**Cash-slot shutter drive: DC gear motor with eccentric cam**

**Who needs it and why**
- Makers of teller machines need a drive that opens and closes the cash slot's shutter. Customers stand in front of it, and hands or notes sometimes block it.

**Volume, cost, maker**
- 30,000 a year. A middle-priced product: unit cost matters more than tooling.
- The maker is a small-motor firm with moulding, winding, turning, presswork, milling, gear cutting, grinding and assembly. Suppliers cover castings, powder metal, extrusions, plating, heat treatment and electronics.

**What it must do**
- Move the follower 25 mm, with 25 N at mid-stroke, in at most 1 s at 24 V.
- Run from 12 to 30 V, in both directions, and draw at most 4.8 W at 24 V while moving.
- With the shutter at either end of its travel, bear 80 N from the follower.
- Survive 0.9 N m at the output when blocked, and push a blocked shutter with at most 80 N at mid-stroke.
- Up to 500 openings a day. The host reverses the two supply wires, senses the shutter's ends, and cuts power within 2 s of a jam.

**What it fits**
- Host plate: two M3 screws 48 mm apart, on a line 12.6 mm from the output axis; a pilot hole for a 10 mm spigot on that axis.
- Follower: made for a 50.4 mm disc, centred 7.85 mm in front of the mounting face.
- Socket: 3-way, 2 mm pitch, outer ways live, at most 6.4 x 2.4 mm. Earth: M3 screw.

**Limits**
- 22 mm in front of the mounting face, 72 mm behind it.
- Case: 70 x 62 mm, leads apart.
- Mass: 200 g.

**Surroundings**
- Dry indoor cabinet.
- Not noticeable over the machine's fans.
- The machine must pass EN 55032 with the unit fitted.

# The design

**What the shutter asks of the output**

A 25 mm stroke means a 12.5 mm throw and half a turn per move. The working torque is 25 N x 0.0125 m = 0.31 N m. Half a turn in 1 s needs 30 rpm under load. With the shutter at either end the cam is at dead centre, so the follower's 80 N bends the shaft but hardly turns it.

The hard case is a jam. At 500 full turns a day and 40 rpm the motor runs only 12.5 minutes a day, so brushes are acceptable. They also suit a host that just reverses two wires.

**Getting from 6,800 rpm to the cam**

| Choice | Taken | Weighed against it |
|---|---|---|
| Reduction | Four spur meshes, motor offset 27 mm | Worm: at 40 % efficiency the motor gives 0.31/(141 x 0.4) = 5.5 mN m and draws 5.7 W, over the limit. Planetary: three stages of three planets make nine planets and a ring gear |
| Number of meshes | Four | Three of 10:52 need a last wheel of about 32 mm instead of 17 mm; at the same motor offset the case grows to about 71 mm, over its 70 mm |
| Jam protection | Slip clutch at the cam | A current limit in the host does not absorb the rotor's momentum |
| Case | Drawn steel, 0.8 mm | Die-cast zinc at 1.2 mm weighs a quarter more per area |

The meshes are 10:43, 10:43, 10:34 and 12:27, together 141:1. At 0.9 efficiency each, 0.66 remains. The winding has 32 ohm and gives 31 mN m/A; idle current is 0.06 A.

- Motor torque at 25 N: 0.3125/(141 x 0.656) = 3.4 mN m.
- Current: 3.4/31 + 0.06 = 0.17 A, or 4.1 W.
- Stall torque at 24 V: (24/32 - 0.06) x 31 = 21 mN m.
- Speed: 6,800 x (1 - 3.4/21)/141 = 40 rpm, so a move takes about 0.75 s.
- At 12 V the stall torque is still 9.8 mN m, nearly three times the need.

**A blocked shutter**

Stalled at 24 V, the train would deliver 21 mN m x 141 x 0.66 = 2 N m, which is 160 N at mid-stroke. The cam therefore turns on a clutch. Its bronze hub is squeezed between two washers keyed to the shaft. A conical spring presses with 780 N: 2 x 0.12 x 780 N x 4.5 mm = 0.84 N m. Clamped nylon would creep, so the hub stands 0.15 mm proud of the cam at both ends.

Friction varies, so each lock nut is set on a torque tester to 0.8 to 0.9 N m. The clutch sits outside the case, where the tester can reach it.

**Teeth, pins and bushes at 0.9 N m**

With a form factor of 0.3:

- Last mesh: 0.9/0.0081 = 111 N; 111/(4 x 0.6 x 0.3) = 154 MPa. Hardened sintered steel breaks at 400 MPa or more.
- Third mesh: 52/(3 x 0.5 x 0.3) = 116 MPa.
- Second mesh: 19 N; 19/(1.2 x 0.4 x 0.3) = about 130 MPa, too much for plastic.
- First mesh: 4.9 N; 4.9/(2.4 x 0.4 x 0.3) = 17 MPa. Acetal yields near 65 MPa, so it carries this and keeps the fastest mesh quiet.

The clusters turn on fixed 2 mm pins. With the pressure angle of 20 degrees, the third pin carries 118 N and 56 N. If both pulled the same way, it would see (118 x 3.0 + 56 x 7.1) x 8.1/15.2/0.785 = about 510 MPa, which calls for case-hardened steel, whose core yields above 600 MPa.

The front output bush takes 80 x 26/18 = 116 N with the shutter at its end. In a mid-stroke jam, cam and tooth forces together reach at most 190 N, or 190/(6 x 4.7) = 6.7 MPa.

The last two modules grow to 0.5 and 0.6 with the torque. Backlash is 0.07 mm, and each shell's seats are pierced in one hit, within a 0.07 mm zone.

**Materials and processes at 30,000 a year**

| Pieces | Material | Process and what it asks |
|---|---|---|
| Cup, cover, motor can | DC01, zinc plated | Drawn and pierced; rounded corners |
| End plate | DC01, tinned | Drawn and pierced; lugs staked in the can |
| Output and motor bushes, clutch hub | Sintered bronze | Pressed and sized; plain collars and flutes |
| First and second pinions | 42CrMo4, 16MnCr5 | Turned, hobbed, hardened; the second's staked rim soft |
| First wheel, long spacers | Acetal | Moulded, the wheel over its pinion |
| Second wheel | 42CrMo4 | Blanked, hobbed in stacks |
| Third cluster, output wheel | Sintered steel | Pressed, hardened; the output wheel's hub soft |
| Gear pins | 16MnCr5 | Headed, hardened, ground; rivet end soft |
| Output shaft | C45 | Turned, flats milled, journals ground |
| Cam, hood, rear cap, slot insulators | PA6 | Moulded with draft |
| Brush holder | PA6-GF30 V0 | Moulded |
| Keyed washers, terminals, laminations | S355, brass, M400-50A | Stamped |
| Mounting inserts, motor pinion, short spacers | Brass | Turned; pinion hobbed |
| Rotor shaft | Stainless 420 | Cut from wire, knurled, hardened, ground |
| Brush leaves | Phosphor bronze | Stamped and bent |
| Earth tab | DC01, tinned | Stamped and bent |
| Magnet spring | Spring steel | Bent from wire |

Bought parts include the magnets, commutator, brushes, varistor, chokes, capacitors, spring washer, lock nut, shims, screws, ties and connectors.

**Brush noise and leads**

A round board under the rear cap carries a choke in each pole and 10 nF from each pole to the can. The chokes are rated for 1 A, as a start at 30 V draws up to 30/32 = 0.94 A. Four leads leave through the cap's slot, under a tie that grips them. Two go to the plug's outer ways and one to the M3 ring terminal. The fourth is a spare frame lead in a closed sleeve.

**Closing the case**

1. Rear bush, pins and hood are fixed in the cup; two M2.5 screws hold the motor from inside.
2. Gears and spacers drop on the pins, fastest first, with grease. The output shaft follows with its wheel and a shim picked to suit the cup's depth.
3. The cover comes on. The inserts' tails find the cup's ears before the pins meet their seats; then the tails are swaged.
4. Board, cap and tie go on the motor. Washers, cam, spring and nut go on the shaft, and the slip torque is set.

Cam and clutch can be serviced from outside. The case is swaged shut, so a worn train or motor means a new unit.

**Against the brief**

| Target | Verdict |
|---|---|
| 25 mm, 25 N, 1 s | Met: about 0.75 s by calculation |
| 12 to 30 V, both ways | Met: 9.8 mN m at 12 V for 3.4 needed; at 30 V the clutch caps the torque, either way |
| 4.8 W | Met in steady motion: 4.1 W at 25 N; each start takes up to 0.75 A, or 18 W, for a moment. The buyer is still to say whether the limit covers this; if so, the host must ramp the voltage |
| 80 N at the ends of travel | Met at dead centre: 116 N on the front bush, 4.1 MPa of the 14 MPa that slow sintered bronze bears. Where the cam stops is to be tested: 10 degrees off, 80 N turns it with 0.17 N m, and the host may have to brake the motor by shorting it |
| Survive 0.9 N m | Met by calculation at mid-stroke for the teeth worked out above, the third pin and the front bush; 2 s at 0.37 A warm the winding by about 3 K. Within 20 degrees of dead centre the bush passes 14 MPa: missed there until the sprung link told below caps the push. The knurled joints are to be tested |
| 80 N on a blocked shutter | Met at mid-stroke as set: 64 to 72 N; how far the friction drifts in use is to be tested. Nearer the ends the push exceeds 80 N, as told below |
| Host plate, follower, socket, earth | Met: M3 inserts 48 mm apart, 12.6 mm from the axis; 10 mm bush collar; 50.4 mm cam at 7.85 mm; shroud 6.6 x 2.9 mm inside, outer ways live; M3 ring |
| 22 mm in front, 72 mm behind | Met: 19.8 and 64.8 mm |
| Case 70 x 62 mm | Met: 63.2 x 55.8 mm |
| 200 g | Estimated at 175 g; to be weighed |
| 500 openings a day, noise, EN 55032 | To be tested |
| Dry cabinet | Met; the case has open slots and is not sealed |
| Unit cost | Not costed |

**Trade-offs, and one change due before release**

- Near dead centre the same slip torque pushes harder: twice the mid-stroke force at 30 degrees, or 144 N, which with the tooth force puts up to 295 N, about 10 MPa, on the front bush. A trapped finger can't wait up to 2 s for the host's cut-off, so a safe push near the ends is missed. Before release, a sprung link between follower and shutter must be added, and shown by test to keep the push within 80 N anywhere in the stroke, both ways. Its preload, rate and room are still to be worked out with the machine's maker. If the shutter is caught as it sets out, the spring has to take up all 25 mm, so from a preload of 30 N it may gain at most (80 - 30)/25 = 2 N/mm. The link takes room in the machine and lets a closed shutter give under a shove above the preload. The program's model doesn't have this link yet.
- Clutch wear lowers the slip torque. After 0.1 mm the spring gives half its force, about 0.42 N m, still above the 0.31 N m needed. At about 0.13 mm it slips in normal work; a test must show how many jams that takes, and the nut be reset sooner.
- There is no brake. Away from the ends, only the train's friction holds the shutter.
- Brush force falls from 0.27 N when new to about 0.1 N after 2 mm of wear, which will probably set the motor's life.

design.py (build123d, millimetres) builds the pieces and their assembly, and ends with product, the parts list, where each made piece names the folder of its shop programs. Its other words: bodies: what moves as one, the first standing still; joins: how the copies of a body hold; joints: a tree, each at 0 in the pose drawn; holds_by: the pair that keeps a setting, or hand, or load; couples: gears, screws, belts and cables; springs: their two ends; cables: drawn only; order: each copy with the way it comes from, and how far; show: about six seconds of the product at work; stands: false if it is held, hung or bolted down; mounted: what a wall, door or bench holds; part_of: the larger machine; in_place: wound, tied or threaded where it sits; carries: the load of its use; yearly: how many are made in a year; spec: the ratings, loads, sizes and flows of such a product; drives: what moves each axis; tools: tool points with their payload; tolerances: datums, sizes and fits that matter, by piece. Part 1 of 2:

FILE: design.py
"""Ovoid DC gear motor, 12 to 30 V, 141:1, with an eccentric cam for a cash-slot shutter."""

import math

from build123d import *


# Fits, on diameter
PRESS, RUN, SLIP = 0.03, 0.04, 0.1
END_PLAY = 0.1  # the least at each end of a gear or shaft
LEAD_IN = 0.3
DRAFT = 1

# Gear case: the motor stands on the origin, the output at the narrow end
SHEET = 0.8
OUTPUT_X = -27
WIDE_R, NARROW_R = 23.9, 11.3
SPLIT_Z, CUP_DEPTH = 22, 16.5
CUP_CORNER, ROOT_R, RIM = 2.4, 0.4, 0.5
FLUTE_ALONG, FLUTE_DEPTH, FLUTE_R = 3.2, 0.35, 6  # a shallow flute in the wall beside each ear
EAR_X, EAR_SPAN, EAR_R, EAR_FLARE, EAR_BLEND = -14.4, 48, 3.9, 10, 1
SLOT_X, SLOT_W, SLOT_Y, SLOT_DEPTH = -2.1, 6.4, 21.9, 3.5
EMBOSS, EMBOSS_SLOPE, PANEL_INSET = 0.8, 45, 0.6
POCKET_INSET, POCKET_CORNER, SPOKE_W = 4.6, 1.6, 2.6
SPOKES = (30, 90, 180, 270, 330)
HUB_R, HUB_X = 6.4, -1
POCKET_END_X, POCKET_END_SLANT = -19.6, 22
SPARE_SEATS = [(-4.8, 12.8), (5.8, 9.3), (9.9, -1.5)]  # pin seats that this ratio leaves empty
RAISED_SEAT, RAISED_SEAT_D = (-15, 6.8), 5.2
COVER_SEAT_D = 1.5
SEAT_POSITION = 0.07  # the zone in which each pierced seat lies
MOTOR_Z = SPLIT_Z + CUP_DEPTH
ROOF_Z = MOTOR_Z - SHEET
PANEL_Z = SPLIT_Z - SHEET - EMBOSS
FLANK = math.degrees(math.asin((WIDE_R - NARROW_R) / -OUTPUT_X))
EARS = [(EAR_X, side * EAR_SPAN / 2) for side in (-1, 1)]
LABEL_FROM, LABEL_ARC, LABEL_Z, LABEL_H, LABEL_T, LABEL_CORNER = -83, 140, 23.5, 9.8, 0.1, 1.5

# Mounting inserts: M3, for the host's screws
INSERT_D, INSERT_H, INSERT_THREAD = 6, 1.4, 3
EAR_HOLE, INSERT_KNURL = 4.5, 4.58  # a straight knurl bites both ears and holds about 3 N m
SWAGE_D, SWAGE_H, SWAGE_BORE = 5.5, 0.5, 3.2  # the tail is bored clear of the thread
INSERT_TAIL = EAR_HOLE - SLIP

# Output bushes
FRONT_BUSH = dict(bore=6, shank=9, collar=10, collar_h=3, length=2)
REAR_BUSH = dict(bore=4, shank=7, collar=9, collar_h=1.5, length=2)
BEAD, BEAD_H = 0.3, 0.4  # staked over the sheet
PUNCH_LAND = 0.15  # the flat in which a pressed chamfer ends

# Bearing hood
HOOD_W, HOOD_H, HOOD_CORNER, HOOD_EDGE, HOOD_TURN = 14, 10.3, 4, 1.3, 34
HOOD_FOOT_H, HOOD_FOOT_INSET, HOOD_UNDER_EDGE = 2.5, 1.2, 1
HOOD_RIB_SPAN, HOOD_RIB_W, HOOD_RIB_H, HOOD_RIB_CORNER, HOOD_RIB_EDGE = 16.6, 5.5, 9.2, 1.5, 0.8
HOOD_BORE, HOOD_ROOF, HOOD_BLEND = 9.6, 2.2, 1
PEG_R, PEG_TURN, PEG_D, PEG_HEAD, PEG_HEAD_H = 6, 45, 1.7, 2.8, 0.6

# Gear train: module, pinion teeth, wheel teeth, wheel width, from the motor on
MESHES = [(0.4, 10, 43, 2.4), (0.4, 10, 43, 1.2), (0.5, 10, 34, 3), (0.6, 12, 27, 4)]
PRESSURE_ANGLE, BACKLASH = 20, 0.07
CENTRES_IN = (0, 0.03, 0.03, 0)  # the pins stand this much closer, as the tooth force pushes two clusters apart in their play
SHIFT, ROOT_FILLET = 0.4, 0.3  # in modules
WHEEL_GAP, OVERHANG = 0.6, 0.3  # between two wheels' faces, and of a pinion past its wheel
PIN_D, GEAR_BORE, SPACER_BORE = 2, 2.1, 2.2  # hardened bores run greased on 58 HRC pins, at 0.2 MPa m/s at most
PIN_END_D, PIN_COLLAR_D, PIN_COLLAR_H = 1.38, 4, 0.8
CUP_SEAT_D, RIVET_SHANK, RIVET_SINK = 2.2, 2.15, 0.4
PIN_3_BEARING, PIN_2_BEARING = -34, -14  # seen from the output, and from pin 3
SHIM_T, SHAFT_SHIM_D = 0.2, 12  # picked from 0.1 to 0.3 by the gauged depth of the cup
SPACER_D, SLEEVE_D, GEAR_HUB_D, FIRST_HUB_D, FIRST_HUB_BORE = 3.9, 3, 5, 6, 2.8
FIRST_HUB_TAPER = 30  # the hub's cone passes the head of a motor screw
GROOVE_D, GROOVE_W = 4, 1  # round the first pinion, under its moulded wheel
SPIGOT_D, SPIGOT_KNURL = 4, 4.08  # the second wheel's bore, and its pinion's straight knurl
STAKED_D, STAKED_BORE, STAKED_H = 4.8, 2.4, 0.4  # the pinion's rim, spread over the wheel; its face runs on the short spacer
RATIO = math.prod(wheel / pinion for _, pinion, wheel, _ in MESHES)
CENTRES = [m * (pinion + wheel) / 2 - closer for (m, pinion, wheel, _), closer in zip(MESHES, CENTRES_IN)]
WHEEL_W = [mesh[3] for mesh in MESHES]
OUT_WHEEL_Z = PANEL_Z + FRONT_BUSH["length"] + SHIM_T + END_PLAY
WHEEL_Z = [OUT_WHEEL_Z + sum(w + WHEEL_GAP for w in WHEEL_W[k + 1:]) for k in range(4)]
WHEEL_Z[0] += STAKED_H
PINION_Z = [z - OVERHANG for z in WHEEL_Z]
PIN_Z = SPLIT_Z - SHEET - LEAD_IN  # the pins' tips stand out of the cover
PIN_COLLAR_Z = ROOF_Z - PIN_COLLAR_H
FIRST_HUB_L, SLEEVE_L, SPACER_L = [PIN_COLLAR_Z - END_PLAY - WHEEL_Z[k] - WHEEL_W[k] - rim for k, rim in enumerate((0, STAKED_H, 0))]
PINION_Z[1:3] = [SPLIT_Z + length + END_PLAY for length in (SPACER_L, SLEEVE_L)]  # long enough to take the same two spacers
PINION_W = [WHEEL_W[0] + 2 * OVERHANG, *(WHEEL_Z[k] - PINION_Z[k + 1] for k in range(3))]

# Output shaft and cam
TIP_THREAD, TIP_PITCH = 5, 0.8
SHAFT_D = FRONT_BUSH["bore"] - RUN
TAIL_D = REAR_BUSH["bore"] - RUN
WHEEL_BORE, WAIST_D, FLATS = 5.2, 5, 4.5
WHEEL_KNURL = 5.28  # a hardened straight knurl cuts into the output wheel's soft hub
CAM_D, CAM_T, CAM_Z, THROW, CAM_TURN = 50.4, 3.5, 10.2, 12.5, 20
CAM_HUB_D, CAM_HUB_LOW = 13.4, 2
CAM_HUB_HIGH, DIMPLE_D, DIMPLE_DEPTH = 2.2, 3, 0.9
WASHER_D, WASHER_T, WASHER_EDGE = 13.6, 1, 0.2
THIN_WASHER_D, THIN_WASHER_T = 13, 0.5
THIN_WASHER_BORE = 6.2  # passes over the shaft's shoulder
CONE_D, CONE_T, CONE_H = 14, 0.4, 1.3
CONE_DISH, CONE_LAND = 0.15, 0.2  # its middle is dished too, so that the nut bears on a land at the bore
NUT_FLATS, NUT_H, NUT_HEX_H, NUT_CROWN_D, NUT_CROWN_T = 8, 5, 3.6, 5.6, 0.3  # DIN 985 M5
CAM_FOOT_Z = CAM_Z - CAM_HUB_LOW
CAM_TOP_Z = CAM_Z + CAM_T + CAM_HUB_HIGH
SHOULDER_Z, FLATS_TO = CAM_FOOT_Z - WASHER_T - THIN_WASHER_T / 2, CAM_TOP_Z + WASHER_T
NUT_Z = CAM_FOOT_Z - WASHER_T - THIN_WASHER_T - CONE_H
SEAT_TO = OUT_WHEEL_Z + WHEEL_W[3]
TAIL_Z = ROOF_Z - REAR_BUSH["collar_h"] - END_PLAY
SHAFT_L = 40.5

# Slip clutch: the spring washer squeezes the cam's oil-filled bronze hub between the two keyed washers; no plastic is clamped.
# Hub and flat washers slide on the shaft, and the spring stands 1.1 mm clear of its shoulder, so that it follows all wear.
# The lock nut is set on a torque tester to 0.8 to 0.9 N m, twice the rated torque; 0.05 mm of settling and wear leaves 0.6 N m
CLUTCH_D, CLUTCH_BORE, CLUTCH_PROUD = 11.4, 6.1, 0.15  # the hub stands proud of the nylon at both ends
CLUTCH_FLUTES, CLUTCH_FLUTE_R, CLUTCH_FLUTE_DEPTH = 6, 1, 0.6
CONE_SQUEEZE, CLUTCH_N, CLUTCH_FRICTION = 0.2, 780, 0.12
SLIP_NM = 2 * CLUTCH_FRICTION * CLUTCH_N * (CLUTCH_D ** 3 - CLUTCH_BORE ** 3) / (CLUTCH_D ** 2 - CLUTCH_BORE ** 2) / 3000

# Motor can; its own x axis runs through the vents
CAN_D, CAN_L, CAN_T, CAN_CORNER, MOTOR_TURN = 27.7, 33, 1.2, 2.2, -42
BOSS_H, BOSS_ROOT = 2.5, 0.3
MOTOR_BUSH = dict(bore=2.3, shank=7.6, collar=11, collar_h=1, length=3.5)
BUSH_LAND, BUSH_RELIEF = 2.5, 3  # a short land lets the rotor lie 0.7 degrees askew
SCREW_SPAN, SCREW_D, SCREW_PITCH, SCREW_L, SCREW_HOLE = 16, 2.5, 0.45, 4, 2.7  # face of a 365-size motor
THREAD_COLLAR_D, THREAD_L, SCREW_HEAD_D, SCREW_HEAD_H, SCREW_KEY = 4.2, 2.5, 4.7, 1.4, 1.5
VENT_W, VENT_FROM, VENT_H, VENT_CORNER = 11.4, 26, 3.8, 0.8
DENT_MID, DENT_L, DENT_W, DENT_CORNER, SHEAR_L, SHEAR_W, SHEAR_CORNER = 15.8, 9.6, 2.8, 2.4, 7.2, 1.3, 0.4
DENT_FLOOR, SHEAR_FLOOR = 12.8, 12.2  # from the axis: the side punches leave flat floors and a crisp rim
STOP_H = 0.6  # the ribs behind the dents
LEDGES, LEDGE_W, LEDGE_TOP, LEDGE_DEPTH, LEDGE_CORNER = (56, 124, 236, 304), 2.2, 4.4, 0.7, 0.5
PLATE_LUGS, HOLDER_LUGS = (-7, 7), (0,)  # x of each pair of notches across the can's mouth
NOTCH_W, DOVETAIL, PLATE_SUNK, STAKE_W, STAKE_DEPTH = 3, 0.3, 0.7, 1.3, 0.5
CAN_R, BORE_R = CAN_D / 2, CAN_D / 2 - CAN_T
BOSS_D = MOTOR_BUSH["shank"] + 2 * CAN_T
PILOT_D = BOSS_D + 0.06  # its seat in the cup

# Field and rotor, heights from the can's face
MAGNET_Z, MAGNET_L, MAGNET_EDGE, AIR_GAP = 4.8, 18, 4.7, 0.5
SPRING_WIRE, SPRING_LEG, SPRING_X, SPRING_OPEN, SPRING_BITE = 0.8, 11, -11.3, 10, 0.15
SPRING_R = MAGNET_EDGE - SPRING_WIRE / 2 + SPRING_BITE
ROTOR_D, SLOTS, SHEETS, LAMINATION_T = 17.5, 5, 30, 0.5
CORE_HUB_D, TOOTH_W, SHOE_T, SLOT_MOUTH = 5.6, 2.4, 1, 1.6
INTERLOCK_R, INTERLOCK_D, INTERLOCK_H, INTERLOCK_PRESS = 5.4, 1, 0.25, 0.02
DOWEL_R, DOWEL_D, DOWEL_PLAY, DOWEL_L = 7.6, 1, 0.2, 1.5  # the insulators' pegs, and their holes in the core
LINER, INSULATOR_T, INSULATOR_L, INSULATOR_D, INSULATOR_BORE = 0.2, 0.8, 3, 4.2, 2.4
COIL_ROWS = [(3.1, 0.7), (6.1, 2.85), (6.9, 1.6)]  # radius, depth of the winding in the slot
COIL_HEAD, COIL_WIRE, COIL_TURNS = 1.8, 0.112, 350  # about 27 ohm a coil; 32 ohm and 31 mN m/A at the brushes
BRUSH_TURN = -20  # of the brushes from the vents' middle
LEAD_SWING = 90 + BRUSH_TURN  # from a tooth to its commutator gap: a coil is switched while it faces the middle of a magnet
LUG_W, LUG_H = 1.1, 0.7
ROTOR_SHAFT_D = MOTOR_BUSH["bore"] - 0.03
ROTOR_BORE, COMMUTATOR_BORE = ROTOR_SHAFT_D - 0.02, ROTOR_SHAFT_D - 0.01
CORE_BORE, CORE_KNURL = 2.3, 2.38  # the core slides over the journal and is tight on the knurl
SLINGER_D, SLINGER_T = 6.5, 0.5
THRUST_D, THRUST_T = 5, 0.5  # the front washer is picked to set the end play
TRACK_D, BAR_T, BAR_GAP, COMMUTATOR_FOOT_D, COMMUTATOR_FOOT_H, HOOK_R = 5.5, 0.4, 0.3, 7, 0.8, 4.6
VARISTOR_D, VARISTOR_T = 8.6, 0.7
STACK_L = SHEETS * LAMINATION_T
THRUST_Z = CAN_T + MOTOR_BUSH["collar_h"] + END_PLAY
STACK_Z = THRUST_Z + THRUST_T + SLINGER_T + INSULATOR_L
COMMUTATOR_Z = STACK_Z + STACK_L + INSULATOR_L

# End bell, heights from the end plate's underside
PLATE_Z = CAN_L - PLATE_SUNK - SHEET
BELL_R = BORE_R - SLIP / 2
HOLDER_T, SKIRT_H, SKIRT_T, POST_D, POST_H = 1.2, 1.2, 1, 4, 4
BRUSH_W, BRUSH_L, BRUSH_Z, TENON_W, TENON_L = 2.4, 3.5, -3.6, 1, 0.7
LEAF_T, LEAF_W, LEAF_TIP, LEAF_ARM, LEAF_ROOT, LEAF_BEND, LEAF_PRELOAD = 0.12, 3, 1.8, 9, 7, 0.5, 20
# Arm and 3.8 mm of free root flex together: 0.086 N/mm over 3.1 mm of preload, at 340 MPa.
# A new brush presses with 0.27 N (47 kPa), one worn by 2 mm with 0.1 N.
SPREADER_AT, SPREADER_W = (6, 3.2), 1.5  # slots for the two pins that hold the leaves open while the holder is fitted
BLADE_T, BLADE_W, BLADE_TOP, FOOT_W, FOOT_H = 0.5, 2, 6, 3.2, 4.4
NICK_W, NICK_H, POST_SLOT = 0.35, 0.5, 1.2
TERMINAL_AT = (1, LEAF_ARM + LEAF_T + BLADE_T / 2)
EARTH_X, EARTH_FOOT, EARTH_BEND = 9, 5, 0.5
BOARD_D, BOARD_T, BOARD_HOLE, BLADE_HOLE, LEAD_HOLE = 25, 1, 4, 2.2, 0.9
PAD_X, PAD_PITCH = 5.6, 2.2  # the solder joints stand clear of the end plate's collar
CHOKE_AT, CHOKE_W, CHOKE_H = ((-6.5, 0), (0, -7)), 4, 2  # on the board, clear of blades and leads
CAPACITOR_AT, CAPACITOR = ((-2.8, 6.5), (2, 5)), (3.2, 1.6, 0.9)  # close to the earth tab
LEAF_X = TRACK_D / 2 + BRUSH_L
COMMUTATOR_L = PLATE_Z - MOTOR_BUSH["collar_h"] - END_PLAY - THRUST_T - SLINGER_T - COMMUTATOR_Z
ROTOR_SHAFT_L = MOTOR_Z + PLATE_Z + POST_H - PINION_Z[0]
KNURL_FROM = MOTOR_Z + STACK_Z - PINION_Z[0]
BOARD_Z = MOTOR_Z + PLATE_Z + POST_H

# Rear cap, ties and harness
CAP_Z, CAP_H, CAP_D, CAP_TOP_D, CAP_CORNER, CAP_WALL = 66.4, 18.2, 29.7, 28.6, 1.6, 1.1
CAP_BARB, CAP_BARB_W, CAP_BARB_LAND, CAP_BARB_RAMP, CAP_BARB_BACK = 0.45, 9, 0.1, 1.5, 30
CAP_MOUTH_R, CAP_MOUTH_H = 14.3, 0.8  # the mouth's chamfer and the barbs' ramps start together
CAP_TURN, CAP_SLOT_W, CAP_SLOT_H = -120, 7.2, 14
TIE_Z, TIE_W, TIE_T, TIE_HEAD_TURN, TIE_BULGE_R = 69.1, 4.6, 0.9, -39, 10
TIE_HEAD, SMALL_TIE_HEAD = (6, 6.2, 6.2), (4.4, 4.6, 3.8)
SMALL_TIE_D, SMALL_TIE_W, SMALL_TIE_T = 2.9, 2.5, 0.7  # pulled tight on three leads
LEAD_D, LEAD_PITCH, LEAD_R = 1.3, 1.4, 14.55
PLUG_W, PLUG_T, PLUG_L, PLUG_PITCH = 7.8, 4.1, 13.8, 2  # the shroud takes a 3-way socket of 2 mm pitch, 6.4 x 2.4 at most
PLUG_BACK_DROP, PLUG_BACK_R, SHROUD_T, GUIDE_L, GUIDE_TIP = 1.6, 12, 0.6, 2.4, 1
KEY_SPAN, KEY_W, KEY_H, KEY_PROUD = 3.8, 1, 1.2, 0.3
CATCH_Z, CATCH_L, CATCH_W, CATCH_H = -9.8, 1.8, 1.2, 0.6
PLUG_WAYS, CAVITY_W, CAVITY_L, CONTACT_SUNK, CONTACT_PIN, CONTACT_PIN_L = 3, 1.6, 5.5, 1.5, 0.5, 6
BARB_Z, BARB_L, BARB_W, BARB_H = -3.5, 1.6, 0.8, 0.5
PLUG_AT, PLUG_TURN = (-30.3, -19, 39.2), (-9, -12, 69)
END_SLEEVE_AT, END_SLEEVE_D, END_SLEEVE_L, END_SLEEVE_GRIP = (-35, -12.5, 32.5), 4, 10.5, 3.5  # its mouth
RING_AT, RING_WAY, RING_SIDE = (-17.5, -9, 64), (-0.1, -0.55, -0.85), (0.9, 0.3, -0.3)
RING_D, RING_HOLE, RING_T, RING_REACH = 6.6, 3.4, 0.7, 14.8
RING_SLEEVE_D, RING_SLEEVE_L, BARREL_D, BARREL_L = 4.4, 10, 3.2, 5
CRIMP_Z, CRIMP_T, CRIMP_R = 6.8, 3.5, 8


def polar(r, angle):
    return Vector(r, 0).rotate(Axis.Z, angle)


def tan(angle):
    return math.tan(math.radians(angle))


def bearing(a, b):
    return math.degrees(math.atan2(b.Y - a.Y, b.X - a.X))


def lay_axes():
    """Motor, three pins and output, each a centre distance from the last."""
    motor, output = Vector(0, 0), Vector(OUTPUT_X, 0)
    third = output + polar(CENTRES[3], PIN_3_BEARING)
    second = third + polar(CENTRES[2], PIN_2_BEARING)
    cosine = (CENTRES[0] ** 2 + second.length ** 2 - CENTRES[1] ** 2) / (2 * CENTRES[0] * second.length)
    first = polar(CENTRES[0], bearing(motor, second) + math.degrees(math.acos(cosine)))
    return [motor, first, second, third, output]


def mesh_turns():
    """The angle of each shaft at which its pinion meshes with the next wheel."""
    turns = [CAM_TURN]
    for k in (3, 2, 1, 0):
        _, pinion, wheel, _ = MESHES[k]
        line = bearing(AXES[k + 1], AXES[k])
        turns.insert(0, (line + 180 + 180 / pinion + (line - turns[0]) * wheel / pinion) % 360)
    return turns


AXES = lay_axes()
TURNS = mesh_turns()
PINS = AXES[1:4]
SCREWS = [polar(side * SCREW_SPAN / 2, MOTOR_TURN) for side in (1, -1)]
PEGS = [AXES[4] + polar(side * PEG_R, HOOD_TURN + PEG_TURN) for side in (1, -1)]
TERMINALS = [Vector(TERMINAL_AT).rotate(Axis.Z, BRUSH_TURN) * side for side in (1, -1)]
BOARD_BLADES = [p.rotate(Axis.Z, MOTOR_TURN - CAP_TURN) for p in (*TERMINALS, Vector(EARTH_X, 0))]
BOARD_PADS = [Vector(PAD_X, (k - 1.5) * PAD_PITCH) for k in range(4)]


def edges_at(builder, z):
    """The edges that lie flat at height z."""
    return [e for e in builder.edges() if all(abs(e.position_at(u).Z - z) < 1e-4 for u in (0, 0.3, 0.6, 1))]


def sharp_corners(builder):
    """The vertices of a sketch at which its outline kinks."""
    corners = []
    for vertex in builder.vertices():
        a, b = [e.tangent_at(u) for e in builder.edges() for u in (0, 1) if (e.position_at(u) - Vector(vertex)).length < 1e-4]
        if a.cross(b).length > 0.01:
            corners.append(vertex)
    return corners


def turned(profile):
    """A closed (radius, height) profile, ready to revolve about z."""
    with BuildSketch(Plane.XZ) as section:
        with BuildLine():
            Polyline(*profile, close=True)
        make_face()
    return section.sketch


# ---------------------------------------------------------------- gear case

def pear(inset):
    """The case's outline, inset from the outside of the cup."""
    wide, narrow, output = WIDE_R - inset, NARROW_R - inset, AXES[4]
    a, b = polar(wide, -90 - FLANK), polar(wide, 90 + FLANK)
    c, d = output + polar(narrow, 90 + FLANK), output + polar(narrow, -90 - FLANK)
    with BuildSketch() as outline:
        with BuildLine():
            ThreePointArc(a, (wide, 0), b)
            Line(b, c)
            ThreePointArc(c, (OUTPUT_X - narrow, 0), d)
            Line(d, a)
        make_face()
    return outline.sketch


def rim_outline():
    """The trimmed rim of cup and cover, with its two ears."""
    with BuildSketch() as rim:
        add(pear(-RIM))
        for ear, side in zip(EARS, (-1, 1)):
            upper, lower = polar(EAR_R, 90 - EAR_FLARE), polar(EAR_R, EAR_FLARE - 90)
            with Locations(Location(ear, side * (90 + FLANK))):
                Circle(EAR_R)
                Polygon(upper, upper - polar(2 * EAR_R, -EAR_FLARE), lower - polar(2 * EAR_R, EAR_FLARE), lower, align=None)
        fillet(sharp_corners(rim), EAR_BLEND)
    return rim.sketch


def cup_form(inset):
    """All that lies under the drawn cup's surface: the outer at inset 0, the inner at inset SHEET."""
    with BuildPart() as form:
        with BuildSketch() as plan:
            add(pear(inset))
            flutes = [Vector(WIDE_R + FLUTE_R - FLUTE_DEPTH, side * FLUTE_ALONG).rotate(Axis.Z, side * (90 + FLANK)) for side in (-1, 1)]
            with Locations(*flutes):
                Circle(FLUTE_R + inset, mode=Mode.SUBTRACT)
            lips = [v for v in plan.vertices() if any(abs((Vector(v) - f).length - FLUTE_R - inset) < 1e-4 for f in flutes)]
            fillet(lips, FLUTE_R - inset)
        extrude(amount=CUP_DEPTH - inset)
        with BuildSketch(Plane.XY.offset(SHEET - inset)):
            add(pear(-3 * EAR_R))
        extrude(amount=-8)
        fillet(edges_at(form, CUP_DEPTH - inset), CUP_CORNER - inset)
        flange = form.faces().filter_by(Plane.XY).sort_by(Axis.Z)[1]
        fillet(flange.inner_wires()[0].edges(), ROOT_R + inset)
    return form.part


def make_gear_cup():
    with BuildPart() as cup:
        add(cup_form(0))
        add(cup_form(SHEET), mode=Mode.SUBTRACT)
        extrude(rim_outline(), CUP_DEPTH + 1, both=True, mode=Mode.INTERSECT)
        with BuildSketch():
            for places, d in ((EARS, EAR_HOLE), (SCREWS, SCREW_HOLE), (PEGS, PEG_D + SLIP), ([AXES[4]], REAR_BUSH["shank"])):
                with Locations(*places):
                    Circle(d / 2)
        extrude(amount=CUP_DEPTH + 1, mode=Mode.SUBTRACT)
        with Locations(*[pin + (0, 0, CUP_DEPTH) for pin in PINS]):  # the gear pins are riveted flush
            CounterSinkHole(CUP_SEAT_D / 2, CUP_SEAT_D / 2 + RIVET_SINK, counter_sink_angle=90)
        with Locations((0, 0, CUP_DEPTH)):  # pilot of the motor's boss
            CounterSinkHole(PILOT_D / 2, PILOT_D / 2 + LEAD_IN, counter_sink_angle=90)
        with BuildSketch(Plane.XY.offset(CUP_DEPTH - SLOT_DEPTH)):
            with Locations((SLOT_X, SLOT_Y + SLOT_W / 2), (SLOT_X, -SLOT_Y - SLOT_W / 2)):
                Rectangle(SLOT_W, SLOT_W)
        extrude(amount=SLOT_DEPTH + 1, mode=Mode.SUBTRACT)
    return cup.part


def pocket_outlines(grow):
    """The mouths of the cover's five pockets."""
    with BuildSketch() as pockets:
        add(pear(POCKET_INSET - grow))
        with Locations((HUB_X, 0)):
            Circle(HUB_R - grow, mode=Mode.SUBTRACT)
            for angle in SPOKES:
                Rectangle(2 * WIDE_R, SPOKE_W - 2 * grow, rotation=angle, align=(Align.MIN, Align.CENTER), mode=Mode.SUBTRACT)
        tip = Vector(POCKET_END_X - grow / math.cos(math.radians(POCKET_END_SLANT)), 0)
        Polygon(tip, tip + polar(WIDE_R, 90 + POCKET_END_SLANT), tip + polar(WIDE_R, 180), tip + polar(WIDE_R, -90 - POCKET_END_SLANT), align=None, mode=Mode.SUBTRACT)
        fillet(sharp_corners(pockets), POCKET_CORNER + grow)
    return pockets.sketch


def cover_form(inset):
    """All that lies over the embossed cover's surface: the outer at inset 0, the inner at inset SHEET."""
    rim_z, shift, run = inset - SHEET, inset * tan(EMBOSS_SLOPE / 2), EMBOSS / tan(EMBOSS_SLOPE)
    face_z = rim_z - EMBOSS
    with BuildPart() as form:
        extrude(Pos(0, 0, rim_z) * pear(PANEL_INSET + shift), -EMBOSS, taper=90 - EMBOSS_SLOPE)
        for pocket in pocket_outlines(shift).faces():
            extrude(Pos(0, 0, face_z) * pocket, EMBOSS, taper=90 - EMBOSS_SLOPE, mode=Mode.SUBTRACT)
        with Locations((*RAISED_SEAT, face_z + EMBOSS / 2)):
            Cone(RAISED_SEAT_D / 2 - shift - run, RAISED_SEAT_D / 2 - shift, EMBOSS)
        extrude(Pos(0, 0, rim_z) * pear(-3 * EAR_R), 8)
        border = form.faces().filter_by(Plane.XY).sort_by(Axis.Z)[-1].outer_wire().moved(Pos(0, 0, -8))
        fillet([e for e in edges_at(form, rim_z) if border.distance_to(e.position_at(0.5)) > 1], ROOT_R + inset)
        fillet(edges_at(form, face_z), ROOT_R + SHEET - inset)
    return form.part


def make_cover():
    with BuildPart() as cover:
        add(cover_form(0))
        extrude(rim_outline(), 4, both=True, mode=Mode.INTERSECT)
        add(cover_form(SHEET), mode=Mode.SUBTRACT)
        with BuildSketch():
            for places, d in ((EARS, EAR_HOLE), ([*SPARE_SEATS, RAISED_SEAT], COVER_SEAT_D), ([AXES[4]], FRONT_BUSH["shank"])):
                with Locations(*places):
                    Circle(d / 2)
        extrude(amount=4, both=True, mode=Mode.SUBTRACT)
        with Locations(*PINS):  # countersinks lead the pins in and rest on their cones
            CounterSinkHole(COVER_SEAT_D / 2, COVER_SEAT_D / 2 + LEAD_IN, counter_sink_angle=90)
    return cover.part


def swage_tail():
    """The length of plain shank that is swaged into the insert's second head."""
    return SWAGE_H * (SWAGE_D ** 2 - SWAGE_BORE ** 2) / (INSERT_TAIL ** 2 - SWAGE_BORE ** 2)


def make_mounting_insert(swaged=True):
    """Knurled where it passes the ears; its plain tail dowels the cover to the cup before it is swaged."""
    bore, head, knurl, grip = INSERT_THREAD / 2, INSERT_D / 2, INSERT_KNURL / 2, 2 * SHEET
    tail, top = (SWAGE_D / 2, grip + SWAGE_H) if swaged else (INSERT_TAIL / 2, grip + swage_tail())
    with BuildPart() as insert:
        revolve(turned([(bore, LEAD_IN - INSERT_H), (bore + LEAD_IN, -INSERT_H), (head, -INSERT_H), (head, 0), (knurl, 0), (knurl, grip),
                        (tail, grip), (tail, top), (SWAGE_BORE / 2, top), (SWAGE_BORE / 2, grip), (bore, grip)]), Axis.Z)
        chamfer([insert.edges().group_by(Axis.Z)[end].sort_by(SortBy.LENGTH)[-1] for end in (0, -1)], LEAD_IN / 2)
    return insert.part


def collar_bush(bore, shank, collar, collar_h, length, staked=False):
    """An oil-filled bush: the collar lies under z = 0. Staking pushes the rim of the shank down into a bead on the sheet."""
    r = (shank + PRESS) / 2
    if staked:
        neck = math.sqrt(r ** 2 - ((r + BEAD) ** 2 - r ** 2) * BEAD_H / (length - SHEET - BEAD_H))
        end = [(r, SHEET), (r + BEAD, SHEET), (r + BEAD, SHEET + BEAD_H), (neck, SHEET + BEAD_H), (neck, length)]
    else:
        end = [(r, length - LEAD_IN / 2), (r - LEAD_IN / 2, length)]
    mouth = [(bore / 2, LEAD_IN / 2), (bore / 2 + PUNCH_LAND, LEAD_IN / 2), (bore / 2 + PUNCH_LAND + LEAD_IN / 2, 0)]
    with BuildPart() as bush:
        revolve(turned([*[(x, z - collar_h) for x, z in mouth], (collar / 2, -collar_h), (collar / 2, 0), (r, 0), *end, *[(x, length - z) for x, z in mouth[::-1]]]), Axis.Z)
    return bush.part


def make_front_bush(staked=True):
    return collar_bush(**FRONT_BUSH, staked=staked)


def make_rear_bush(staked=True):
    return collar_bush(**REAR_BUSH, staked=staked)


def hood_block(length, width, corner, top, edge):
    """A block over the hood's foot, rounded above and turned in below."""
    with BuildPart() as block:
        with BuildSketch(Plane.XY.offset(HOOD_FOOT_H)):
            Rectangle(length, width)
        extrude(amount=top - HOOD_FOOT_H, taper=DRAFT)
        fillet(block.edges().group_by(Axis.Z)[1], corner)
        fillet(edges_at(block, top), edge)
        fillet(edges_at(block, HOOD_FOOT_H), HOOD_UNDER_EDGE)
    return block.part


def hood_room():
    with BuildPart() as room:
        with BuildSketch():
            Circle(HOOD_BORE / 2)
        extrude(amount=HOOD_H - HOOD_ROOF, taper=DRAFT)
        fillet(edges_at(room, HOOD_H - HOOD_ROOF), HOOD_BLEND)
    return room.part


def make_bearing_hood(staked=True):
    """Covers the rear bush and the shaft's end; block and side ribs overhang a narrower foot."""
    foot = HOOD_W - 2 * HOOD_FOOT_INSET
    with BuildPart() as hood:
        add(hood_block(HOOD_W, HOOD_W, HOOD_CORNER, HOOD_H, HOOD_EDGE))
        add(hood_block(HOOD_RIB_SPAN, HOOD_RIB_W, HOOD_RIB_CORNER, HOOD_RIB_H, HOOD_RIB_EDGE))
        with BuildSketch(Plane.XY.offset(HOOD_FOOT_H)):
            RectangleRounded(foot, foot, HOOD_CORNER - HOOD_FOOT_INSET)
        extrude(amount=-HOOD_FOOT_H, taper=DRAFT)
        add(hood_room(), mode=Mode.SUBTRACT)
        with BuildSketch():  # heat-staked pegs
            with PolarLocations(PEG_R, 2, PEG_TURN):
                Circle(PEG_D / 2)
        extrude(amount=-SHEET - (0 if staked else PEG_HEAD_H * (PEG_HEAD / PEG_D) ** 2))
        if staked:
            with BuildSketch(Plane.XY.offset(-SHEET)):
                with PolarLocations(PEG_R, 2, PEG_TURN):
                    Circle(PEG_HEAD / 2)
            extrude(amount=-PEG_HEAD_H)
    return hood.part


def make_label():
    with BuildPart() as label:
        with BuildSketch():
            Circle(WIDE_R + LABEL_T)
            Circle(WIDE_R, mode=Mode.SUBTRACT)
        extrude(amount=LABEL_H)
        with BuildSketch():
            Polygon((0, 0), *[polar(2 * WIDE_R, LABEL_ARC * k / 2) for k in range(3)], align=None)
        extrude(amount=LABEL_H, mode=Mode.INTERSECT)
        fillet([e for e in label.edges() if abs(e.length - LABEL_T) < 1e-4], LABEL_CORNER)
    return label.part


# ---------------------------------------------------------------- gear train

def gear_outline(module, teeth, shift, backlash=0.0):
    """Involute teeth with rounded roots, the first on +x."""
    alpha, pitch = math.radians(PRESSURE_ANGLE), module * teeth / 2
    base, tip, root = pitch * math.cos(alpha), pitch + module * (1 + shift), pitch - module * (1.25 - shift)
    thickness = module * (math.pi / 2 + 2 * shift * math.tan(alpha)) - backlash

    def half_angle(r):
        roll = math.acos(min(base / r, 1))
        return math.degrees(thickness / 2 / pitch + math.tan(alpha) - alpha - math.tan(roll) + roll)

    radii = [base + (tip - base) * f for f in (0, 0.12, 0.35, 0.65, 1)]
    blend, flank = ROOT_FILLET * module, half_angle(base)
    foot, toe = math.sqrt((root + blend) ** 2 - blend ** 2), flank + math.degrees(math.asin(blend / (root + blend)))
    with BuildLine() as tooth:
        for side in (-1, 1):
            Spline(*[polar(r, side * half_angle(r)) for r in radii])
            Line(polar(base, side * flank), polar(foot, side * flank))
            TangentArc(polar(foot, side * flank), polar(root, side * toe), tangent=polar(-1, side * flank))
        CenterArc((0, 0), tip, -half_angle(tip), 2 * half_angle(tip))
        CenterArc((0, 0), root, toe, 360 / teeth - 2 * toe)
    with BuildSketch() as outline:
        make_face([place * edge for place in PolarLocations(0, teeth) for edge in tooth.edges()])
    return outline.sketch


def pinion_outline(stage):
    return gear_outline(MESHES[stage][0], MESHES[stage][1], SHIFT)


def wheel_outline(stage):
    return gear_outline(MESHES[stage][0], MESHES[stage][2], -SHIFT, BACKLASH)


def make_first_pinion():
    """Steel, as the second mesh is too heavy for plastic; its teeth run on above z = 0 and key the wheel."""
    with BuildPart() as pinion:
        extrude(Pos(0, 0, WHEEL_W[0]) * pinion_outline(1), WHEEL_W[0] + PINION_W[1], dir=(0, 0, -1))
        with BuildSketch(Plane.XY.offset(WHEEL_W[0] / 2)):
            Circle(FIRST_HUB_D / 2)
            Circle(GROOVE_D / 2, mode=Mode.SUBTRACT)
        extrude(amount=GROOVE_W / 2, both=True, mode=Mode.SUBTRACT)
        with Locations((0, 0, WHEEL_W[0])):
            CounterSinkHole(GEAR_BORE / 2, GEAR_BORE / 2 + LEAD_IN, counter_sink_angle=90)
    return pinion.part


def first_wheel():
    """The quiet plastic wheel with its thrust hub."""
    with BuildPart() as wheel:
        extrude(wheel_outline(0), WHEEL_W[0], dir=(0, 0, 1))
        with Locations((0, 0, WHEEL_W[0])):
            add(ring(FIRST_HUB_D, FIRST_HUB_BORE, FIRST_HUB_L, FIRST_HUB_TAPER))
    return wheel.part


def make_first_cluster():
    """Moulded over the first pinion."""
    with BuildPart() as gear:
        add(first_wheel())
        add(make_first_pinion(), mode=Mode.SUBTRACT)
        Hole(FIRST_HUB_BORE / 2)
    return gear.part


def staking_rim():
    """The length of plain spigot that is spread over the second wheel."""
    return STAKED_H * (STAKED_D ** 2 - STAKED_BORE ** 2) / ((SPIGOT_D - SLIP) ** 2 - STAKED_BORE ** 2)


def make_second_pinion(staked=True):
    """Its knurled spigot carries the wheel above z = 0; the soft rim is bored clear of the pin, and staked over the wheel."""
    rim, height = (STAKED_D, STAKED_H) if staked else (SPIGOT_D - SLIP, staking_rim())
    with BuildPart() as pinion:
        extrude(pinion_outline(2), PINION_W[2], dir=(0, 0, -1))
        for z, d, length in ((0, SPIGOT_KNURL, WHEEL_W[1]), (WHEEL_W[1], rim, height)):
            with BuildSketch(Plane.XY.offset(z)):
                Circle(d / 2)
            extrude(amount=length)
        with Locations((0, 0, WHEEL_W[1] + height)):
            CounterBoreHole(GEAR_BORE / 2, STAKED_BORE / 2, height)
    return pinion.part


def make_second_cluster():
    """The wheel that is staked on the second pinion."""
    with BuildPart() as wheel:
        extrude(wheel_outline(1), WHEEL_W[1], dir=(0, 0, 1))
        Hole(SPIGOT_D / 2)
    return wheel.part


def make_third_cluster():
    """Wheel on z = 0 and pinion under it, pressed from powder as one; a low boss runs on the cover."""
    with BuildPart() as gear:
        extrude(wheel_outline(2), WHEEL_W[2], dir=(0, 0, 1))
        extrude(pinion_outline(3), PINION_W[3], dir=(0, 0, -1))
        with BuildSketch(Plane.XY.offset(-PINION_W[3])):
            Circle(GEAR_HUB_D / 2)
        extrude(amount=SPLIT_Z + END_PLAY - PINION_Z[3], taper=10 * DRAFT)
        Hole(GEAR_BORE / 2)
    return gear.part


def make_output_wheel():
    with BuildPart() as wheel:
        extrude(wheel_outline(3), WHEEL_W[3], dir=(0, 0, 1))
        Hole(WHEEL_BORE / 2)
        chamfer(wheel.edges().group_by(SortBy.LENGTH)[-1], LEAD_IN / 2)
    return wheel.part


def make_motor_pinion():
    """Pressed on by a flat anvil, which stops on the shaft's end."""
    with BuildPart() as pinion:
        extrude(pinion_outline(0), PINION_W[0], dir=(0, 0, 1))
        with Locations((0, 0, PINION_W[0])):
            CounterSinkHole(ROTOR_BORE / 2, ROTOR_BORE / 2 + LEAD_IN, counter_sink_angle=90)
    return pinion.part


def ring(outside, bore, height, taper=0):
    with BuildPart() as piece:
        with BuildSketch():
            Circle(outside / 2)
        extrude(amount=height, taper=taper)
        Hole(bore / 2)
    return piece.part


def pin_profile():
    """Radius and height along a gear pin's ground part: tip, a cone that leads gears and spacers on, and journal."""
    body, end = PIN_D / 2, PIN_END_D / 2
    cone = SPLIT_Z - PIN_Z - LEAD_IN - COVER_SEAT_D / 2
    return [(end - LEAD_IN, 0), (end, LEAD_IN), (end, cone + end), (body, cone + body), (body, PIN_COLLAR_Z - PIN_Z)]


def pin_head(riveted):
    """The rest of the profile: the collar that stands it square on the cup, and its soft rivet end."""
    collar, seat, top = PIN_COLLAR_D / 2, ROOF_Z - PIN_Z, MOTOR_Z - PIN_Z
    hole, shank = CUP_SEAT_D / 2, RIVET_SHANK / 2
    if riveted:
        end = [(hole, seat), (hole, top - RIVET_SINK), (hole + RIVET_SINK, top), (0, top)]
    else:
        top = seat + (hole ** 2 * SHEET + RIVET_SINK ** 2 * (hole + RIVET_SINK / 3)) / shank ** 2
        end = [(shank, seat), (shank, top), (0, top)]
    return [(collar, seat - PIN_COLLAR_H), (collar, seat), *end]


def make_gear_pin(riveted=True):
    with BuildPart() as pin:
        revolve(turned([(0, 0), *pin_profile(), *pin_head(riveted)]), Axis.Z)
    return pin.part


def make_long_spacer():
    return ring(SPACER_D, SPACER_BORE, SPACER_L, DRAFT / 2)


def make_short_spacer():
    return ring(SLEEVE_D, PIN_D + SLIP, SLEEVE_L)


def make_shaft_shim():
    return ring(SHAFT_SHIM_D, FRONT_BUSH["bore"], SHIM_T)


# ---------------------------------------------------------------- output

def shaft_profile():
    """Radius and height along the output shaft: thread, journal, knurled seat, waist and tail."""
    tip, journal, seat, waist, tail = TIP_THREAD / 2, SHAFT_D / 2, WHEEL_KNURL / 2, WAIST_D / 2, TAIL_D / 2
    return [(tip - 0.5, 0), (tip, 0.5), (tip, SHOULDER_Z), (journal - LEAD_IN, SHOULDER_Z), (journal, SHOULDER_Z + LEAD_IN),
            (journal, OUT_WHEEL_Z), (seat, OUT_WHEEL_Z), (seat, SEAT_TO), (waist, SEAT_TO + LEAD_IN),
            (waist, TAIL_Z), (tail, TAIL_Z), (tail, SHAFT_L - LEAD_IN), (tail - LEAD_IN, SHAFT_L)]


def make_output_shaft():
    with BuildPart() as shaft:
        revolve(turned([(0, 0), *shaft_profile(), (0, SHAFT_L)]), Axis.Z)
        with BuildSketch():  # two flats drive the clutch's washers, and their ends take the nut's force
            with PolarLocations((FLATS + SHAFT_D) / 2, 2):
                Rectangle(SHAFT_D, SHAFT_D)
        extrude(amount=FLATS_TO, mode=Mode.SUBTRACT)
    return shaft.part


def keyed_hole():
    with BuildSketch() as hole:
        Circle((SHAFT_D + SLIP) / 2)
        Rectangle(FLATS + SLIP, 2 * SHAFT_D, mode=Mode.INTERSECT)
    return hole.sketch


def clutch_outline():
    with BuildSketch() as outline:
        Circle(CLUTCH_D / 2)
        with PolarLocations(CLUTCH_D / 2 + CLUTCH_FLUTE_R - CLUTCH_FLUTE_DEPTH, CLUTCH_FLUTES):
            Circle(CLUTCH_FLUTE_R, mode=Mode.SUBTRACT)
        fillet(sharp_corners(outline), LEAD_IN)
    return outline.sketch


def make_clutch_hub():
    """Its ends are the clutch's friction faces, and its flutes drive the cam."""
    with BuildPart() as hub:
        extrude(Pos(0, 0, -CAM_HUB_LOW) * clutch_outline(), CAM_TOP_Z - CAM_FOOT_Z, dir=(0, 0, 1))
        Hole(CLUTCH_BORE / 2)
    return hub.part


def make_cam():
    """Moulded over the clutch hub."""
    with BuildPart() as cam:
        with BuildSketch():
            with Locations((THROW, 0)):
                Circle(CAM_D / 2)
        extrude(amount=CAM_T, taper=DRAFT)
        fillet(edges_at(cam, CAM_T), LEAD_IN)
        for face, height in ((Plane.XY.offset(CAM_T), CAM_HUB_HIGH), (-Plane.XY, CAM_HUB_LOW)):
            with BuildSketch(face):
                Circle(CAM_HUB_D / 2)
            extrude(amount=height - CLUTCH_PROUD, taper=DRAFT)
        fillet([min(edges_at(cam, z), key=lambda e: e.length) for z in (0, CAM_T)], LEAD_IN)
        with Locations((THROW, 0, CAM_T - DIMPLE_DEPTH / 2)):  # dimple where the sprue is drilled off
            Cone(0, DIMPLE_D / 2, DIMPLE_DEPTH, mode=Mode.SUBTRACT)
        extrude(clutch_outline(), CAM_TOP_Z - CAM_FOOT_Z, both=True, mode=Mode.SUBTRACT)
    return cam.part


def make_keyed_washer():
    with BuildPart() as washer:
        with BuildSketch():
            Circle(WASHER_D / 2)
            add(keyed_hole(), mode=Mode.SUBTRACT)
        extrude(amount=WASHER_T)
        fillet([max(edges_at(washer, z), key=lambda e: e.length) for z in (0, WASHER_T)], WASHER_EDGE)
    return washer.part


def make_thin_washer():
    return ring(THIN_WASHER_D, THIN_WASHER_BORE, THIN_WASHER_T)


def make_spring_washer():
    bore, seat, rim = TIP_THREAD / 2 + 0.15, NUT_FLATS / 2, CONE_D / 2
    with BuildPart() as washer:
        revolve(turned([(bore, 0), (bore + CONE_LAND, 0), (seat + 0.6, CONE_DISH), (rim, CONE_H - 0.4), (rim - 0.2, CONE_H), (rim - 0.8, CONE_H),
                        (seat + 0.4, CONE_T + CONE_DISH), (bore + CONE_LAND, CONE_T), (bore, CONE_T)]), Axis.Z)
    return washer.part


def make_lock_nut():
    flat, corner = NUT_FLATS / 2, NUT_FLATS / math.sqrt(3) + 0.1
    with BuildPart() as nut:
        revolve(turned([(0, 0), (flat - 0.1, 0), (corner, 0.4), (corner, NUT_HEX_H - 0.5), (flat - 0.15, NUT_HEX_H), (flat - 0.15, NUT_H), (0, NUT_H)]), Axis.Z)
        fillet(nut.edges().filter_by(GeomType.CIRCLE).sort_by(Axis.Z)[-1], 0.8)
        with BuildSketch():
            RegularPolygon(flat, 6, major_radius=False)
        extrude(amount=NUT_H, mode=Mode.INTERSECT)
        with Locations((0, 0, NUT_H)):  # the crown is rolled over the nylon ring
            CounterBoreHole(TIP_THREAD / 2, NUT_CROWN_D / 2, NUT_CROWN_T)
    return nut.part

# ---------------------------------------------------------------- motor

def collared_disc(radius, thickness, height):
    """A disc on z = 0 with a drawn collar for a motor bush, rising to height."""
    bore = MOTOR_BUSH["shank"] / 2
    with BuildPart() as disc:
        revolve(turned([(bore, 0), (radius, 0), (radius, thickness), (bore + thickness, thickness), (bore + thickness, height), (bore, height)]), Axis.Z)
        fillet(min(edges_at(disc, thickness), key=lambda e: e.length), BOSS_ROOT)
        fillet(min(edges_at(disc, 0), key=lambda e: e.length), BOSS_ROOT + thickness)
    return disc.part


def drawn_can():
    flat = CAN_R - CAN_CORNER
    with BuildPart() as can:
        with Locations(Location((0, 0, CAN_T), (180, 0, 0))):
            add(collared_disc(flat, CAN_T, CAN_T + BOSS_H))
        with BuildSketch(Plane.XZ):
            with BuildLine():
                outer = CenterArc((flat, CAN_CORNER), CAN_CORNER, -90, 90)
                inner = CenterArc((flat, CAN_CORNER), CAN_CORNER - CAN_T, -90, 90)
                Polyline(outer @ 1, (CAN_R, CAN_L), (BORE_R, CAN_L), inner @ 1)
                Line(inner @ 0, outer @ 0)
            make_face()
        revolve(axis=Axis.Z)
    return can.part


def dent_steps():
    """Outlines in y and z, and floor, of the two dents' steps: half ovals, and a half-sheared groove along each straight edge."""
    with BuildSketch() as ovals:
        with Locations((MAGNET_EDGE - DENT_W / 2, DENT_MID)):
            Rectangle(DENT_W, DENT_L)
        fillet(ovals.vertices().group_by(Axis.X)[0], DENT_CORNER)
        mirror(about=Plane.YZ)
    with BuildSketch() as grooves:
        with Locations((MAGNET_EDGE - SHEAR_W / 2, DENT_MID)):
            RectangleRounded(SHEAR_W, SHEAR_L, SHEAR_CORNER)
        mirror(about=Plane.YZ)
    return [(ovals.sketch, DENT_FLOOR), (grooves.sketch, SHEAR_FLOOR)]


def magnet_seats():
    """Inside the can: two stops for the magnets' edges and four ledges for their ends. All run out at the closed end, so that the punch draws back."""
    crest = [(math.sqrt(BORE_R ** 2 - y ** 2) - STOP_H, y) for y in (MAGNET_EDGE, MAGNET_EDGE - DENT_W)]
    toe = MAGNET_EDGE - DENT_W - CAN_T
    with BuildPart() as seats:
        with BuildSketch(Plane.XY.offset(CAN_T)):
            Polygon(*crest, (BORE_R, toe), (CAN_R, toe), (CAN_R, MAGNET_EDGE), align=None)
            mirror(about=Plane.XZ)
        extrude(amount=DENT_MID + DENT_L / 2 - CAN_T, dir=(0, 0, 1))
        with BuildSketch(Plane.XY.offset(CAN_T)):
            for angle in LEDGES:
                with Locations(polar(BORE_R, angle)):
                    Rectangle(2 * LEDGE_DEPTH, LEDGE_W + CAN_T, rotation=angle)
        extrude(amount=MAGNET_Z - CAN_T)
        Cylinder(BORE_R + CAN_T / 4, 2 * CAN_L, mode=Mode.INTERSECT)
    return seats.part


def strips(places, width):
    """Bands along y, right across the can."""
    with BuildSketch() as bands:
        with Locations(*[(x, 0) for x in places]):
            Rectangle(width, 2 * CAN_D)
    return bands.sketch


def ledge_notches():
    """Outside the can: the die pushes the closed end's corner in behind each ledge."""
    with BuildPart() as notches:
        for angle in LEDGES:
            with BuildSketch(Plane(polar(CAN_R - LEDGE_DEPTH, angle), polar(1, angle + 90), polar(1, angle))):
                RectangleRounded(LEDGE_W, 2 * LEDGE_TOP, LEDGE_CORNER)
            extrude(amount=CAN_T)
    return notches.part


def dovetails():
    """The undercut feet of the end plate's notches, on z = 0 and right across the can."""
    with BuildPart() as feet:
        with BuildSketch(Plane.XZ):
            with Locations(*[(x, 0) for x in PLATE_LUGS]):
                Trapezoid(NOTCH_W + 2 * DOVETAIL, SHEET, math.degrees(math.atan2(SHEET, DOVETAIL)), align=(Align.CENTER, Align.MIN))
        extrude(amount=CAN_D, both=True)
    return feet.part


def make_motor_can():
    with BuildPart() as can:
        add(drawn_can(), rotation=(0, 0, 90))
        with BuildSketch(Plane.YZ):
            with Locations((0, VENT_FROM + VENT_H / 2)):
                RectangleRounded(VENT_W, VENT_H, VENT_CORNER)
        extrude(amount=CAN_D, both=True, mode=Mode.SUBTRACT)
        for lugs, floor in ((PLATE_LUGS, PLATE_Z), (HOLDER_LUGS, PLATE_Z - HOLDER_T - END_PLAY)):  # notches seat end plate and holder
            with BuildSketch(Plane.XY.offset(floor)):
                add(strips(lugs, NOTCH_W))
            extrude(amount=CAN_L - floor, mode=Mode.SUBTRACT)
        with Locations((0, 0, PLATE_Z)):
            add(dovetails(), mode=Mode.SUBTRACT)
        with BuildSketch(Plane.XY.offset(CAN_T)):  # extruded collars make the threads one diameter long
            with PolarLocations(SCREW_SPAN / 2, 2):
                Circle(THREAD_COLLAR_D / 2)
        extrude(amount=THREAD_L - CAN_T)
        with PolarLocations(SCREW_SPAN / 2, 2):
            Hole(SCREW_D / 2)
        add(magnet_seats())
        add(ledge_notches(), mode=Mode.SUBTRACT)
        for outlines, floor in dent_steps():
            extrude(Plane.YZ.offset(floor) * outlines, CAN_R - floor, dir=(1, 0, 0), mode=Mode.SUBTRACT)
    return can.part


def make_motor_bush():
    """The bore is relieved where the shank is pressed in; a pin sizes the land once more after fitting."""
    length = MOTOR_BUSH["length"]
    with BuildPart() as bush:
        add(collar_bush(**MOTOR_BUSH))
        with Locations((0, 0, length)):
            Hole(BUSH_RELIEF / 2, length + MOTOR_BUSH["collar_h"] - BUSH_LAND)
    return bush.part


def make_motor_screw():
    shank, head = SCREW_D / 2, SCREW_HEAD_D / 2
    with BuildPart() as screw:  # ISO 7380 M2.5, low enough to clear the first wheel
        with BuildSketch(Plane.XZ):
            with BuildLine():
                side = Polyline((0.95, SCREW_HEAD_H), (0, SCREW_HEAD_H), (0, -SCREW_L), (shank - LEAD_IN, -SCREW_L), (shank, LEAD_IN - SCREW_L), (shank, 0), (head, 0), (head, 0.2))
                RadiusArc(side @ 0, side @ 1, head)
            make_face()
        revolve(axis=Axis.Z)
        with BuildSketch(Plane.XY.offset(SCREW_HEAD_H)):
            RegularPolygon(SCREW_KEY / 2, 6, major_radius=False)
        extrude(amount=-1, mode=Mode.SUBTRACT)
    return screw.part


def make_magnet():
    with BuildPart() as magnet:
        with BuildSketch():
            Circle(BORE_R - 0.02)
            Circle(ROTOR_D / 2 + AIR_GAP, mode=Mode.SUBTRACT)
            with Locations((0, MAGNET_EDGE)):
                Rectangle(CAN_D, CAN_D, align=(Align.CENTER, Align.MIN), mode=Mode.INTERSECT)
        extrude(amount=MAGNET_L)
    return magnet.part


def make_magnet_spring():
    """A U of wire that spreads the magnets against their stops."""
    with BuildPart() as spring:
        with BuildLine(Plane.YZ):
            Line((-SPRING_R, 0), (-SPRING_R, SPRING_LEG))
            CenterArc((0, SPRING_LEG), SPRING_R, 180, -180)
            Line((SPRING_R, SPRING_LEG), (SPRING_R, 0))
        with BuildSketch():
            with Locations((0, -SPRING_R)):
                Circle(SPRING_WIRE / 2)
        sweep()
    return spring.part


def make_rotor_shaft():
    with BuildPart() as shaft:
        with BuildSketch():
            Circle(ROTOR_SHAFT_D / 2)
        extrude(amount=ROTOR_SHAFT_L)
        chamfer(shaft.edges().filter_by(GeomType.CIRCLE), LEAD_IN)
        with BuildSketch(Plane.XY.offset(KNURL_FROM)):  # straight knurl under the core
            Circle(CORE_KNURL / 2)
        extrude(amount=STACK_L)
    return shaft.part


def core_outline(liner):
    """Five teeth with their shoes; liner narrows the slots."""
    with BuildSketch() as core:
        Circle(ROTOR_D / 2 - liner)
        Circle(ROTOR_D / 2 - SHOE_T - liner, mode=Mode.SUBTRACT)
        with PolarLocations(ROTOR_D / 2, SLOTS, 180 / SLOTS):
            Rectangle(4 * SHOE_T, SLOT_MOUTH, mode=Mode.SUBTRACT)
        Circle(CORE_HUB_D / 2 + liner)
        with PolarLocations(0, SLOTS):
            Rectangle((ROTOR_D - SHOE_T) / 2, TOOTH_W + 2 * liner, align=(Align.MIN, Align.CENTER))
    return core.sketch


def make_lamination():
    """Half-sheared pips lock each sheet into the next, so that the core leaves the die as one pack."""
    with BuildPart() as lamination:  # the strip comes with its insulating coat
        extrude(core_outline(0), LAMINATION_T)
        Hole(CORE_BORE / 2)
        with PolarLocations(DOWEL_R, SLOTS):
            Hole(DOWEL_D / 2)
        for z, d, mode in ((LAMINATION_T, INTERLOCK_D + INTERLOCK_PRESS, Mode.ADD), (0, INTERLOCK_D, Mode.SUBTRACT)):
            with BuildSketch(Plane.XY.offset(z)):
                with PolarLocations(INTERLOCK_R, SLOTS):
                    Circle(d / 2)
            extrude(amount=INTERLOCK_H, mode=mode)
    return lamination.part


def make_slot_liner():
    """The epoxy that is fused on one slot's walls, floor and shoes, from end to end of the core."""
    with BuildPart() as liner:
        with BuildSketch():
            add(core_outline(LINER))
            add(core_outline(0), mode=Mode.SUBTRACT)
            Polygon((0, 0), (ROTOR_D, 0), polar(ROTOR_D, 360 / SLOTS), align=None, mode=Mode.INTERSECT)
        extrude(amount=STACK_L)
    return liner.part


def make_slot_insulator():
    """Covers an end of the core, flush with the slots' lining; five pegs clock it to the teeth."""
    with BuildPart() as insulator:
        extrude(core_outline(LINER), INSULATOR_T)
        with BuildSketch():
            Circle(INSULATOR_D / 2)
        extrude(amount=INSULATOR_L, taper=DRAFT)
        Hole(INSULATOR_BORE / 2)
        with BuildSketch():
            with PolarLocations(DOWEL_R, SLOTS):
                Circle((DOWEL_D - DOWEL_PLAY) / 2)
        extrude(amount=-DOWEL_L)
        chamfer(edges_at(insulator, -DOWEL_L), LEAD_IN / 2)
        with PolarLocations(INTERLOCK_R, SLOTS):  # room for the last sheet's pips
            Hole(INTERLOCK_D / 2 + SLIP)
        with BuildSketch(Plane.XY.offset(INSULATOR_L)):  # takes the commutator's lugs
            Rectangle(INSULATOR_D, LUG_W + SLIP)
        extrude(amount=-LUG_H - 2 * SLIP, mode=Mode.SUBTRACT)
    return insulator.part


def make_coil():
    """The winding of one tooth, about the middle of the stack."""
    wide, high = TOOTH_W + 2 * LINER, STACK_L + 2 * INSULATOR_T
    with BuildPart() as coil:
        for radius, depth in COIL_ROWS:
            with BuildSketch(Plane.YZ.offset(radius)):
                RectangleRounded(wide + 2 * depth, high + 2 * COIL_HEAD, min(depth, COIL_HEAD) + 0.3)
        loft(ruled=True)
        Box(ROTOR_D, wide, high, mode=Mode.SUBTRACT)
    return coil.part


def make_commutator_hub():
    with BuildPart() as hub:
        core, foot = TRACK_D / 2 - BAR_T, COMMUTATOR_FOOT_D / 2
        revolve(turned([(0, 0), (foot, 0), (foot, COMMUTATOR_FOOT_H), (core, COMMUTATOR_FOOT_H), (core, COMMUTATOR_L), (0, COMMUTATOR_L)]), Axis.Z)
        with BuildSketch():  # two lugs time it to the teeth
            Rectangle(INSULATOR_D, LUG_W)
        extrude(amount=-LUG_H)
        Hole(COMMUTATOR_BORE / 2)
    return hub.part


def make_commutator_bar():
    with BuildPart() as bar:
        with BuildSketch():
            Circle(TRACK_D / 2)
            Circle(TRACK_D / 2 - BAR_T, mode=Mode.SUBTRACT)
            with Locations((BAR_GAP / 2 / math.sin(math.pi / SLOTS), 0)):
                Polygon((0, 0), polar(TRACK_D, -180 / SLOTS), polar(TRACK_D, 180 / SLOTS), align=None, mode=Mode.INTERSECT)
        extrude(amount=COMMUTATOR_L - COMMUTATOR_FOOT_H)
        with BuildSketch():  # the hook, closed on the coil ends
            with Locations((HOOK_R, 0)):
                Rectangle(HOOK_R - (TRACK_D - BAR_T) / 2, 1, align=(Align.MAX, Align.CENTER))
        extrude(amount=BAR_T)
    return bar.part


def make_varistor_ring():
    return ring(VARISTOR_D, TRACK_D + 2 * SLIP, VARISTOR_T)


def make_thrust_washer():
    return ring(THRUST_D, MOTOR_BUSH["bore"] + SLIP, THRUST_T)


def make_oil_slinger():
    """Tight on the shaft and wider than the commutator: it throws off the bush's oil and screens the bars' ends."""
    return ring(SLINGER_D, ROTOR_BORE, SLINGER_T)


def bell_outline(lugs):
    """Fits the can's mouth, with lugs for its notches."""
    with BuildSketch() as outline:
        add(strips(lugs, NOTCH_W - SLIP))
        Circle(CAN_R - 2 * SLIP, mode=Mode.INTERSECT)
        Circle(BELL_R)
    return outline.sketch
